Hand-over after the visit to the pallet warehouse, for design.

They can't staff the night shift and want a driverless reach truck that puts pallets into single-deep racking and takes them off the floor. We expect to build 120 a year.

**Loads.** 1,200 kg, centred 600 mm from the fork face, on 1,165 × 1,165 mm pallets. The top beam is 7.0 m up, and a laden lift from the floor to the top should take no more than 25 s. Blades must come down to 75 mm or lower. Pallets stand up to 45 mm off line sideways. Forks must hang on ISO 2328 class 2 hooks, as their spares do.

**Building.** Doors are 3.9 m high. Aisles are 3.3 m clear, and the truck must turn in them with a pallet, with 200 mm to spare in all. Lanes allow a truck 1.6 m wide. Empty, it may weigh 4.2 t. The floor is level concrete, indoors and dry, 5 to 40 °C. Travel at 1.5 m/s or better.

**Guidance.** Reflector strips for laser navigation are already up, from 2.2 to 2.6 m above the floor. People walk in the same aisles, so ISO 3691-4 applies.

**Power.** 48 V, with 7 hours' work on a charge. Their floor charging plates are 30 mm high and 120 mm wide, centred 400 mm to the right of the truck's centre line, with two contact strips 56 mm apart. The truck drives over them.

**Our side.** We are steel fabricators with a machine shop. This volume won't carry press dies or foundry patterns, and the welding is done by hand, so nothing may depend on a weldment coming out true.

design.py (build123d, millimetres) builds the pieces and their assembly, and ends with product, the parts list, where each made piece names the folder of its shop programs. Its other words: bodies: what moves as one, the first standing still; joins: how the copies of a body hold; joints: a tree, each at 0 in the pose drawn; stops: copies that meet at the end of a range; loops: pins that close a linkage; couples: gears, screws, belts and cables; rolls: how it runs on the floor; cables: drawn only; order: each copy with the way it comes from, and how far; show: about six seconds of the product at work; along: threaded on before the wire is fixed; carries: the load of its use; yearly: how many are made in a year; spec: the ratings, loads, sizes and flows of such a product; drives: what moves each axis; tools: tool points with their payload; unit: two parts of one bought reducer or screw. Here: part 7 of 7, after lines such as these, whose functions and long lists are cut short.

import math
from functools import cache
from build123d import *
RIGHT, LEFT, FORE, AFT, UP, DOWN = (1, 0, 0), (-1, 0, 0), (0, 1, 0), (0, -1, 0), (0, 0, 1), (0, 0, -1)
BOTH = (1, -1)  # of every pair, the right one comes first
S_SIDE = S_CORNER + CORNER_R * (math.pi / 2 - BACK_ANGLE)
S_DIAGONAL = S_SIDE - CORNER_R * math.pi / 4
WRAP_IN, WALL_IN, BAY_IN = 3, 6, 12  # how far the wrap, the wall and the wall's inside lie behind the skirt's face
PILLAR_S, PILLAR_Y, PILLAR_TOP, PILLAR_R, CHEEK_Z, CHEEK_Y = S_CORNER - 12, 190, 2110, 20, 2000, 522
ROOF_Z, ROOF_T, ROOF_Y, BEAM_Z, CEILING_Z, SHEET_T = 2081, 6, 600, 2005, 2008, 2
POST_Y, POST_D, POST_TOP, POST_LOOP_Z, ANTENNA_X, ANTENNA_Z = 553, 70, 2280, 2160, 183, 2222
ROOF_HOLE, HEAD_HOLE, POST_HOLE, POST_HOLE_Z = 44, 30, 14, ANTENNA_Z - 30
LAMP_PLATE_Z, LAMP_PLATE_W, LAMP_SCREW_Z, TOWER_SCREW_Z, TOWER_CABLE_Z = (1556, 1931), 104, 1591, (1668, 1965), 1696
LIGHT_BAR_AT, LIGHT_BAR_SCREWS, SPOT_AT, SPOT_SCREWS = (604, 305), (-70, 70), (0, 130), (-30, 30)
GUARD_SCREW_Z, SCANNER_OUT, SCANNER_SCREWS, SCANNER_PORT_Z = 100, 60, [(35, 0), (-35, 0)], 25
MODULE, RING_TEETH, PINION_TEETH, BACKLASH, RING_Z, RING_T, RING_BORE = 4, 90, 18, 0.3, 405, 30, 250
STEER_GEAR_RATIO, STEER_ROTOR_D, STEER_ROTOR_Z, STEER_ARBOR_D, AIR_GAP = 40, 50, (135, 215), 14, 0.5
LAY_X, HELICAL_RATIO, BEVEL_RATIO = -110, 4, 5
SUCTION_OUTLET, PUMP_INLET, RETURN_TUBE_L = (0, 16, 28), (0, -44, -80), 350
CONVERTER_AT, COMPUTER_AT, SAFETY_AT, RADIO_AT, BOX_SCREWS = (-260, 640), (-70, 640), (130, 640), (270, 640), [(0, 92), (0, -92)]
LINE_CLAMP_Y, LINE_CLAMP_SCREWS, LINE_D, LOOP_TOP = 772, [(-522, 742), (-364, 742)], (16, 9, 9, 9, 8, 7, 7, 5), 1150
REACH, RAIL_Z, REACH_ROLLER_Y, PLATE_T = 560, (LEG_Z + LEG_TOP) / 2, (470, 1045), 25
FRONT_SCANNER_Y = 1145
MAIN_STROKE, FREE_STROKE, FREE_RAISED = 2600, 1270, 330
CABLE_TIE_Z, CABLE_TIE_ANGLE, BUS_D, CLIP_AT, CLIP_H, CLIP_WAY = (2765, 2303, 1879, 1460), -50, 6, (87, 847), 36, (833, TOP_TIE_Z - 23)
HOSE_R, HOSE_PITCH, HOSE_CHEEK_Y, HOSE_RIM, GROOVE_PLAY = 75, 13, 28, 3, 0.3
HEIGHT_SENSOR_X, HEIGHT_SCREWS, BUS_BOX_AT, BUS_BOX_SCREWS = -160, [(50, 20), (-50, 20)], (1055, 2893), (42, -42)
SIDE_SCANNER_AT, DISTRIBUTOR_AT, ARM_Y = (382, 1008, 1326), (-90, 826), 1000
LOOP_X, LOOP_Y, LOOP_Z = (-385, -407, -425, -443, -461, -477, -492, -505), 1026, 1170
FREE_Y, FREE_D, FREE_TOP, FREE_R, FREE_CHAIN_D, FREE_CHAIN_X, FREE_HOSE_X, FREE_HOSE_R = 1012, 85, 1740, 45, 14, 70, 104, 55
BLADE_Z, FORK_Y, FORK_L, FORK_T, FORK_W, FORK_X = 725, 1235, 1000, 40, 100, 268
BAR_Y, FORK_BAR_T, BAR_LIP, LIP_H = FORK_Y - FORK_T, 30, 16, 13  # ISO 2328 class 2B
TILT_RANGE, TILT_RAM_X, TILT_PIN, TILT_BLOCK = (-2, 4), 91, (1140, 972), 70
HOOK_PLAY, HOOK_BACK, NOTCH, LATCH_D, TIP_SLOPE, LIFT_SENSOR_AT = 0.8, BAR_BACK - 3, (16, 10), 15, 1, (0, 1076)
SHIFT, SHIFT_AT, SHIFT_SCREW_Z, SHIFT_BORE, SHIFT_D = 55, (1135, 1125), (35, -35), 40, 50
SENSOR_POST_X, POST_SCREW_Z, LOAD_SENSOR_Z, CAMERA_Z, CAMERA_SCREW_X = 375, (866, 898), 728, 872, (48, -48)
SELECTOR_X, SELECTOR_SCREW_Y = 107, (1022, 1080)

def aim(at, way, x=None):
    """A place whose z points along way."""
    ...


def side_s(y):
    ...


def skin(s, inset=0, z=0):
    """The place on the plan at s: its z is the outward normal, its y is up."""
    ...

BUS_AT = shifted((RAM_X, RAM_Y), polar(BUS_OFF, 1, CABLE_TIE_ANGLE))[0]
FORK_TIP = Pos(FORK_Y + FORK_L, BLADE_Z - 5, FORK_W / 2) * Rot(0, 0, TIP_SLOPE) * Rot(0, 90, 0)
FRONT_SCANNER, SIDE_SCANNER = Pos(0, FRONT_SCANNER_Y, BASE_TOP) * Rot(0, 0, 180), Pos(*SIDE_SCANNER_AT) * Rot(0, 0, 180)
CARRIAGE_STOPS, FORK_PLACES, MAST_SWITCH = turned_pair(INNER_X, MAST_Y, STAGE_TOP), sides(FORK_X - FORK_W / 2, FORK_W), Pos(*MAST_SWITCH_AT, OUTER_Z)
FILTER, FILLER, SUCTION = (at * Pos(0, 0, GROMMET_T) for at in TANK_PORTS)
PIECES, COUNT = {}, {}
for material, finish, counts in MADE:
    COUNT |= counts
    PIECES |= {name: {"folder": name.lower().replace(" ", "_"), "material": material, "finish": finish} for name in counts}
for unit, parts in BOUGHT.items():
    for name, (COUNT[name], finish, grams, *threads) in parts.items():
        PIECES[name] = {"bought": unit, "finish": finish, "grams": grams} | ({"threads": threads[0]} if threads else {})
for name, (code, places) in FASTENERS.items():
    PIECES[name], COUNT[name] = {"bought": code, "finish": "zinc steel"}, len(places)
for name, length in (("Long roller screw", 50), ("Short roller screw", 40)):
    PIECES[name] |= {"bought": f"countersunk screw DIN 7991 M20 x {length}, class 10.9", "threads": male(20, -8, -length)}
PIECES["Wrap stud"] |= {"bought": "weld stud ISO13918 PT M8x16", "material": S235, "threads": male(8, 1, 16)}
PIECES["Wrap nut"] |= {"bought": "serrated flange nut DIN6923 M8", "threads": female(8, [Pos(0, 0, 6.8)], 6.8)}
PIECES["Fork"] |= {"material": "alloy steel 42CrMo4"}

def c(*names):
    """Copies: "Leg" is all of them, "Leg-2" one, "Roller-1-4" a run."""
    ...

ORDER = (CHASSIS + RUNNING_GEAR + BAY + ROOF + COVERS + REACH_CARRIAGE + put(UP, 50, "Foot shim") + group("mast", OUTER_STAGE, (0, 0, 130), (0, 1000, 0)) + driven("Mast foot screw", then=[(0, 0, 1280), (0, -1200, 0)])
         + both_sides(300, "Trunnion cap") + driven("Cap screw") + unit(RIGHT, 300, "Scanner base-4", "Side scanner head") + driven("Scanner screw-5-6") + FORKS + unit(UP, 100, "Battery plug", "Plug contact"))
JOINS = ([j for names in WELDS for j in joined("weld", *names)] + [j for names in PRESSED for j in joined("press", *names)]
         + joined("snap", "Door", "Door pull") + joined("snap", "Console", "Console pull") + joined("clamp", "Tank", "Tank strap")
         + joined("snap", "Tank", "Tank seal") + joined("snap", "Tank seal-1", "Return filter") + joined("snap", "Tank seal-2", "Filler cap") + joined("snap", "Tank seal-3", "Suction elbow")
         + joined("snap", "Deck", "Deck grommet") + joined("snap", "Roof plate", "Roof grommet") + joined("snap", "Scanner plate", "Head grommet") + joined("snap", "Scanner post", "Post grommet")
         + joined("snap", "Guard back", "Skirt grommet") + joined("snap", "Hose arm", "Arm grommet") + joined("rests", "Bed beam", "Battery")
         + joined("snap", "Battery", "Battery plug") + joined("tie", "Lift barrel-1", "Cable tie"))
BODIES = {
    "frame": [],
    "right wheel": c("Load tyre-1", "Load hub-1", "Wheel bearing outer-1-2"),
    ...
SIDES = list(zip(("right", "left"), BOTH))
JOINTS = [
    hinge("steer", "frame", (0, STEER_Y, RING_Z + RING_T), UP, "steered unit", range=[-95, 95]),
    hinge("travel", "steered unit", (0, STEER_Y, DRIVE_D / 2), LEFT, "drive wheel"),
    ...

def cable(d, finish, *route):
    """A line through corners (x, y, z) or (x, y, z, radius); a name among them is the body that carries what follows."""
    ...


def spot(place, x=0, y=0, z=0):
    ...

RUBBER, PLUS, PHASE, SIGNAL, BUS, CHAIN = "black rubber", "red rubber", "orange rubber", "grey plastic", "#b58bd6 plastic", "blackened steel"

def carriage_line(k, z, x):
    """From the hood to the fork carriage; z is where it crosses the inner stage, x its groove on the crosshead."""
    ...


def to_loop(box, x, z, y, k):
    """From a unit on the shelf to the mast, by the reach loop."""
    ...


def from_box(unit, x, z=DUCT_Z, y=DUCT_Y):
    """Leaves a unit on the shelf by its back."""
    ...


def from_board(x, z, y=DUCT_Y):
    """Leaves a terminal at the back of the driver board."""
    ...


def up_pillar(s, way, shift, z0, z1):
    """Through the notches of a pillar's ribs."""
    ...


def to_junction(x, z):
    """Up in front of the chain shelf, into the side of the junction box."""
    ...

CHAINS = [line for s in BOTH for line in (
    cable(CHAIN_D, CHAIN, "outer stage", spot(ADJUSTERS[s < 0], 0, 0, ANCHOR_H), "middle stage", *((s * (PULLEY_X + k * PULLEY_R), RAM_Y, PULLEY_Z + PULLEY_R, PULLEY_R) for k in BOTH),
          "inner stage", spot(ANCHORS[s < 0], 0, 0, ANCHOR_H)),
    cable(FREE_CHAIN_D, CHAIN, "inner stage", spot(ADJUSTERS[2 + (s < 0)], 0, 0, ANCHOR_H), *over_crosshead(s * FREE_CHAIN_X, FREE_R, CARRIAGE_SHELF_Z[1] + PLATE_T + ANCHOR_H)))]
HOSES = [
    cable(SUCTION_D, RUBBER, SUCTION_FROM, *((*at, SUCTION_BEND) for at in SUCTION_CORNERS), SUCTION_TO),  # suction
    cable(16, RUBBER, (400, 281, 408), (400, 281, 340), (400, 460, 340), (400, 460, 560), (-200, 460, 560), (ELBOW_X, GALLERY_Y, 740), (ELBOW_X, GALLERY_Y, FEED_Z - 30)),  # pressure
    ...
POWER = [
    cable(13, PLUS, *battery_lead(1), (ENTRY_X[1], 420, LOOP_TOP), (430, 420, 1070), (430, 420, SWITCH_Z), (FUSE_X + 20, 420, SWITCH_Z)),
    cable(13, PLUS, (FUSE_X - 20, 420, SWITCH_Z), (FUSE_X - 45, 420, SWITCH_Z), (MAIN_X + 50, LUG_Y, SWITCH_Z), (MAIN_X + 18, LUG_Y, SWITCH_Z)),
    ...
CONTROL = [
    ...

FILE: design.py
    *(cable(6, RUBBER, *from_board(4 * s - 64, 1215, 420), *up_pillar(s, -1, 0, 1190, 1620), spot(skin(s * S_DIAGONAL, 36, TOWER_CABLE_Z)), spot(skin(s * S_DIAGONAL, WRAP_IN, TOWER_CABLE_Z))) for s in BOTH),
    cable(5, RUBBER, spot(skin(S_DIAGONAL + 13, WALL_IN - 3, 1973)), *(spot(skin(s, WALL_IN - 3.5, z)) for s, z in ((S_DIAGONAL + 35, 1973), (S_DIAGONAL + 70, 1970), (S_SIDE, 1966), (side_s(PILLAR_Y), 1960))),
          (LIGHT_BAR_AT[0] + 10, LIGHT_BAR_AT[1] - 88, 1958)),  # from the right tower's stay round the pillar to the status lamp
    cable(5, RUBBER, *from_board(-42, 1240, 420), *up_pillar(1, 1, 0, 1220, 2045), (400, 200, 2045), (200, 200, 2045), (*SPOT_AT, 2045), (*SPOT_AT, CEILING_Z)),
    cable(7, SIGNAL, *from_box(RADIO_AT, -30, 1150, 400), *up_pillar(-1, 1, -6, 1210, 2045), (-400, 300, 2045), (-200, 300, 2045), (0, POST_Y, 2045), (0, POST_Y, POST_TOP + 24)),
    cable(6, RUBBER, *from_box(RADIO_AT, -15, 1150, 400), *up_pillar(-1, -1, 7, 1230, 2045), (-400, 330, 2045), (-200, 330, 2045), (0, POST_Y - 11, 2045), (0, POST_Y - 11, POST_LOOP_Z - 40), (10, POST_Y, POST_LOOP_Z),
          (70, POST_Y, POST_LOOP_Z), (95, POST_Y + 40, 2225), (115, POST_Y + 40, 2300), (85, POST_Y + 30, 2316), (58, POST_Y + 30, 2316)),  # the navigator's supply, which loops out of the post
    *(cable(5, RUBBER, *from_box(RADIO_AT, 25 + 6 * s, 1150, 400), *up_pillar(-1, 1, 4 + 3 * s, 1220, 2045), (-400, 270 + 6 * s, 2045), (-200, 270 + 6 * s, 2045), (12 * s, POST_Y, 2045),
            (12 * s, POST_Y, POST_HOLE_Z), (100 * s, POST_Y, POST_HOLE_Z), (150 * s, POST_Y, ANTENNA_Z - 45), (s * ANTENNA_X, POST_Y, ANTENNA_Z - 45), (s * ANTENNA_X, POST_Y, ANTENNA_Z - 18)) for s in BOTH),
]

MAST_LINES = [
    cable(LINE_D[3], RUBBER, *from_box(COMPUTER_AT, -60, 1185, 505), (LOOP_X[3], 505, 1185), (LOOP_X[3], 620, 1185), *carriage_line(3, 330, FREE_HOSE_X - HOSE_PITCH / 2)),
    cable(LINE_D[4], BUS, *to_loop(COMPUTER_AT, -40, 1170, 490, 4), (LOOP_X[4], LOOP_Y, 1350), (-365, 940, 1450), (-365, 940, 2100), (-380, 885, 2450), (-380, 885, 3060), (-260, 800, 3060), (HEIGHT_SENSOR_X - 42, 800, 3085)),
    cable(6, BUS, "outer stage", (HEIGHT_SENSOR_X + 42, 800, 3085), (-60, 800, 3085), (40, *CLIP_WAY), (125, *CLIP_WAY), (200, 838, 2940), (285, 862, 2800), (335, 930, 2810),
          (345, BUS_BOX_AT[0] - 60, BUS_BOX_AT[1]), (345, BUS_BOX_AT[0] - 22, BUS_BOX_AT[1])),
    cable(6, BUS, "outer stage", (345, BUS_BOX_AT[0] - 22, BUS_BOX_AT[1] - 20), (345, BUS_BOX_AT[0] - 70, BUS_BOX_AT[1] - 30), (325, 925, 2825), (*BUS_AT, CABLE_TIE_Z[0] + 45), (*BUS_AT, CABLE_TIE_Z[-1] - 40),
          (SIDE_SCANNER_AT[0], 910, 1351), spot(SIDE_SCANNER, 0, 50, SCANNER_PORT_Z)),
    cable(LINE_D[5], SIGNAL, *to_loop(SAFETY_AT, -38, 1200, 530, 5), (LOOP_X[5], LOOP_Y, 1235), (-372, 1076, 1235), (-372, 1076, 200), (-372, 1098, 95), (-90, 1098, 95), (-90, FRONT_SCANNER_Y, 95), spot(FRONT_SCANNER, 50, 0, 15)),
    cable(LINE_D[6], SIGNAL, *to_loop(SAFETY_AT, -26, 1210, 515, 6), (LOOP_X[6], LOOP_Y, 1235), (LOOP_X[6], 792, 1235), (362, 792, 1235), (362, 900, 1351), spot(SIDE_SCANNER, 20, 50, SCANNER_PORT_Z)),
    cable(LINE_D[7], SIGNAL, *to_loop(SAFETY_AT, -2, 1195, 500, 7), (LOOP_X[7], LOOP_Y, 1215), (LOOP_X[7], 850, 1215), (-165, 850, 1215), (-165, 865, 1100), (-165, 865, 117), (0, 865, 117), spot(MAST_SWITCH, 0, -13, 10)),
    *(cable(4, RUBBER, "forks", spot(at * FORK_TIP, 0, 0, -37), spot(at * FORK_TIP, 0, 0, -FORK_L - 69), (s * 340, BAR_Y - 29, LOAD_SENSOR_Z), (s * (SENSOR_POST_X + PLATE_T / 2 - 5), BAR_Y - 29, LOAD_SENSOR_Z))
      for s, at in zip(BOTH, FORK_PLACES)),
    *(cable(10, RUBBER, "fork carriage", (SELECTOR_X + 8 * s, 1090, 1130), (SELECTOR_X + 8 * s, 1105, 1130, 14), (SELECTOR_X + 8 * s, 1105, 1555 + 25 * s, 60), (s * 395, 1105, 1555 + 25 * s, 110), "tilt frame", (s * 395, 1105, 1200),
            "forks", (s * (SENSOR_POST_X + PLATE_T / 2), 1120, LOAD_SENSOR_Z), (s * (SENSOR_POST_X + PLATE_T / 2), BAR_Y - 34, LOAD_SENSOR_Z)) for s in BOTH),
    cable(6, SIGNAL, "fork carriage", (SELECTOR_X + 10, 1090, 1090), (SELECTOR_X + 10, 1112, 1090), (SELECTOR_X + 10, 1145, 1068), (SELECTOR_X + 10, 1215, 1068), "forks", (SELECTOR_X + 10, 1215, CAMERA_Z), (38, 1215, CAMERA_Z)),
    cable(4, SIGNAL, "fork carriage", (SELECTOR_X - 20, 1082, 1095), (20 - SELECTOR_X, 1082, 1095)),
    cable(4, SIGNAL, "fork carriage", (SELECTOR_X - 20, 1082, 1125), (50, 1082, 1125), "tilt frame", (50, SHIFT_AT[0] - SHIFT_D / 2, SHIFT_AT[1])),
    cable(4, SIGNAL, "fork carriage", (*LIFT_SENSOR_AT, 971), (*LIFT_SENSOR_AT, 1005), *to_junction(0, 1112)),
    cable(4, SIGNAL, "fork carriage", (TILT_RAM_X - 35, 1078, 995), (25, 1078, 995), *to_junction(25, 1103)),
]
CABLES = CHAINS + HOSES + POWER + CONTROL + MAST_LINES

product = {
    "name": "Driverless reach truck",
    "yearly": 120,
    "pieces": PIECES,
    "bodies": BODIES,
    "joins": JOINS,
    "joints": JOINTS,
    "stops": [*({"joint": "reach", "at": at, "between": ["Reach rod-1", "Reach barrel-1"]} for at in (0, REACH)),
              *({"joint": "tilt", "at": at, "between": ["Tilt rod-1", "Tilt barrel-1"]} for at in TILT_RANGE),
              *({"joint": "main lift", "at": at, "between": ["Lift rod-1", "Lift barrel-1"]} for at in (0, MAIN_STROKE)),
              *({"joint": "free lift", "at": at, "between": ["Free rod-1", "Free barrel-1"]} for at in (-FREE_RAISED, FREE_STROKE - FREE_RAISED)),
              *({"joint": "side shift", "at": s * SHIFT, "between": ["Shift rod-1", "Shift barrel-1"]} for s in BOTH)],
    "loops": [{"between": [f"{name} slide block", f"{name} tilt rod"], "at": (s * TILT_RAM_X, *TILT_PIN), "axis": RIGHT} for name, s in SIDES],
    "couples": [
        {"follows": "steering pinion", "drive": "steer", "ratio": -RING_TEETH / PINION_TEETH, "between": ["Steering pinion-1", "Ring gear-1"]},
        {"follows": "steering rotor", "drive": "steering pinion", "ratio": STEER_GEAR_RATIO, "between": ["Steering rotor-1", "Steering shaft-1"], "unit": True},
        {"follows": "layshaft", "drive": "travel", "ratio": BEVEL_RATIO, "between": ["Gearbox layshaft-1", "Gearbox output-1"], "unit": True},
        {"follows": "traction rotor", "drive": "layshaft", "ratio": -HELICAL_RATIO, "between": ["Gearbox input-1", "Gearbox layshaft-1"], "unit": True},
        {"follows": "inner lift", "drive": "main lift", "ratio": 1, "cable": True},
        {"follows": "carriage lift", "drive": "free lift", "ratio": 2, "cable": True},
    ],
    # A cylinder is rated by its weaker side at 180 bar, and peaks at the pump relief valve's 200; main lift and tilt have two each.
    # The lift rams reach their ratings within 115 bar, and their peaks within the 130 of their own relief valve.
    # The cylinders have no brake: seat valves that shut without current lock their oil in
    "drives": [
        {"joint": "travel", "by": ["Traction motor-1", "Traction rotor-1"], "rated": 620, "peak": 1500, "speed": 568, "brake": True, "with": "steer"},
        {"joint": "steer", "by": ["Steering motor-1", "Steering rotor-1"], "rated": 400, "peak": 800, "speed": 75},
        {"joint": "reach", "by": ["Reach barrel-1", "Reach rod-1"], "rated": 24000, "peak": 26000, "speed": 100, "brake": True},
        {"joint": "main lift", "by": ["Lift barrel-1", "Lift rod-1"], "rated": 45000, "peak": 50000, "speed": 200, "brake": True},
        {"joint": "free lift", "by": ["Free barrel-1", "Free rod-1"], "rated": 42000, "peak": 47000, "speed": 200, "brake": True},
        {"joint": "tilt", "by": ["Tilt barrel-1", "Tilt rod-1"], "rated": 15000, "peak": 16900, "speed": 1, "brake": True},
        {"joint": "side shift", "by": ["Shift barrel-1", "Shift rod-1"], "rated": 17000, "peak": 18800, "speed": 50, "brake": True},
    ],
    "tools": [{"on": "Fork-1", "at": (0, FORK_Y + 600, BLADE_Z), "payload_kg": 1200}],
    "carries": [{"on": c("Fork"), "newtons": 11800}],
    "rolls": {"along": FORE, "wheels": [["travel", "Drive tyre-1"], ["right wheel", "Load tyre-1"], ["left wheel", "Load tyre-2"]], "driven_by": "travel"},
    "cables": CABLES,
    "order": ORDER,
    "show": [
        {"move": {"travel": 200, "free lift": -FREE_RAISED}, "seconds": 1},
        {"move": {"reach": REACH, "tilt": TILT_RANGE[0]}, "seconds": 0.8},
        {"move": {"free lift": -100, "tilt": TILT_RANGE[1]}, "seconds": 0.6},
        {"move": {"reach": 0, "free lift": FREE_STROKE - FREE_RAISED}, "seconds": 1},
        {"move": {"main lift": 1500}, "seconds": 1},
        {"move": {"reach": REACH, "side shift": SHIFT, "tilt": 0}, "seconds": 0.8},
        {"move": {"reach": 0, "side shift": 0}, "seconds": 0.6},
        {"move": {"main lift": 0}, "seconds": 0.7},
        {"move": {"free lift": 0, "travel": 0}, "seconds": 0.6},
        {"move": {"steer": 90}, "seconds": 0.5},
    ],
    "spec": {"grams": 4070000, "size": [None, None, 3468], "volts": 48, "run_hours": 7, "loads": [{"in": "Manifold-1", "bar": 200}],
             "flows": [{"of": "oil", "bar": 0.1, "in": spot(FILTER, 63, 0, 26), "out": spot(SUCTION * aim(SUCTION_OUTLET, FORE), 0, 0, 20), "bore": 12}]},
}
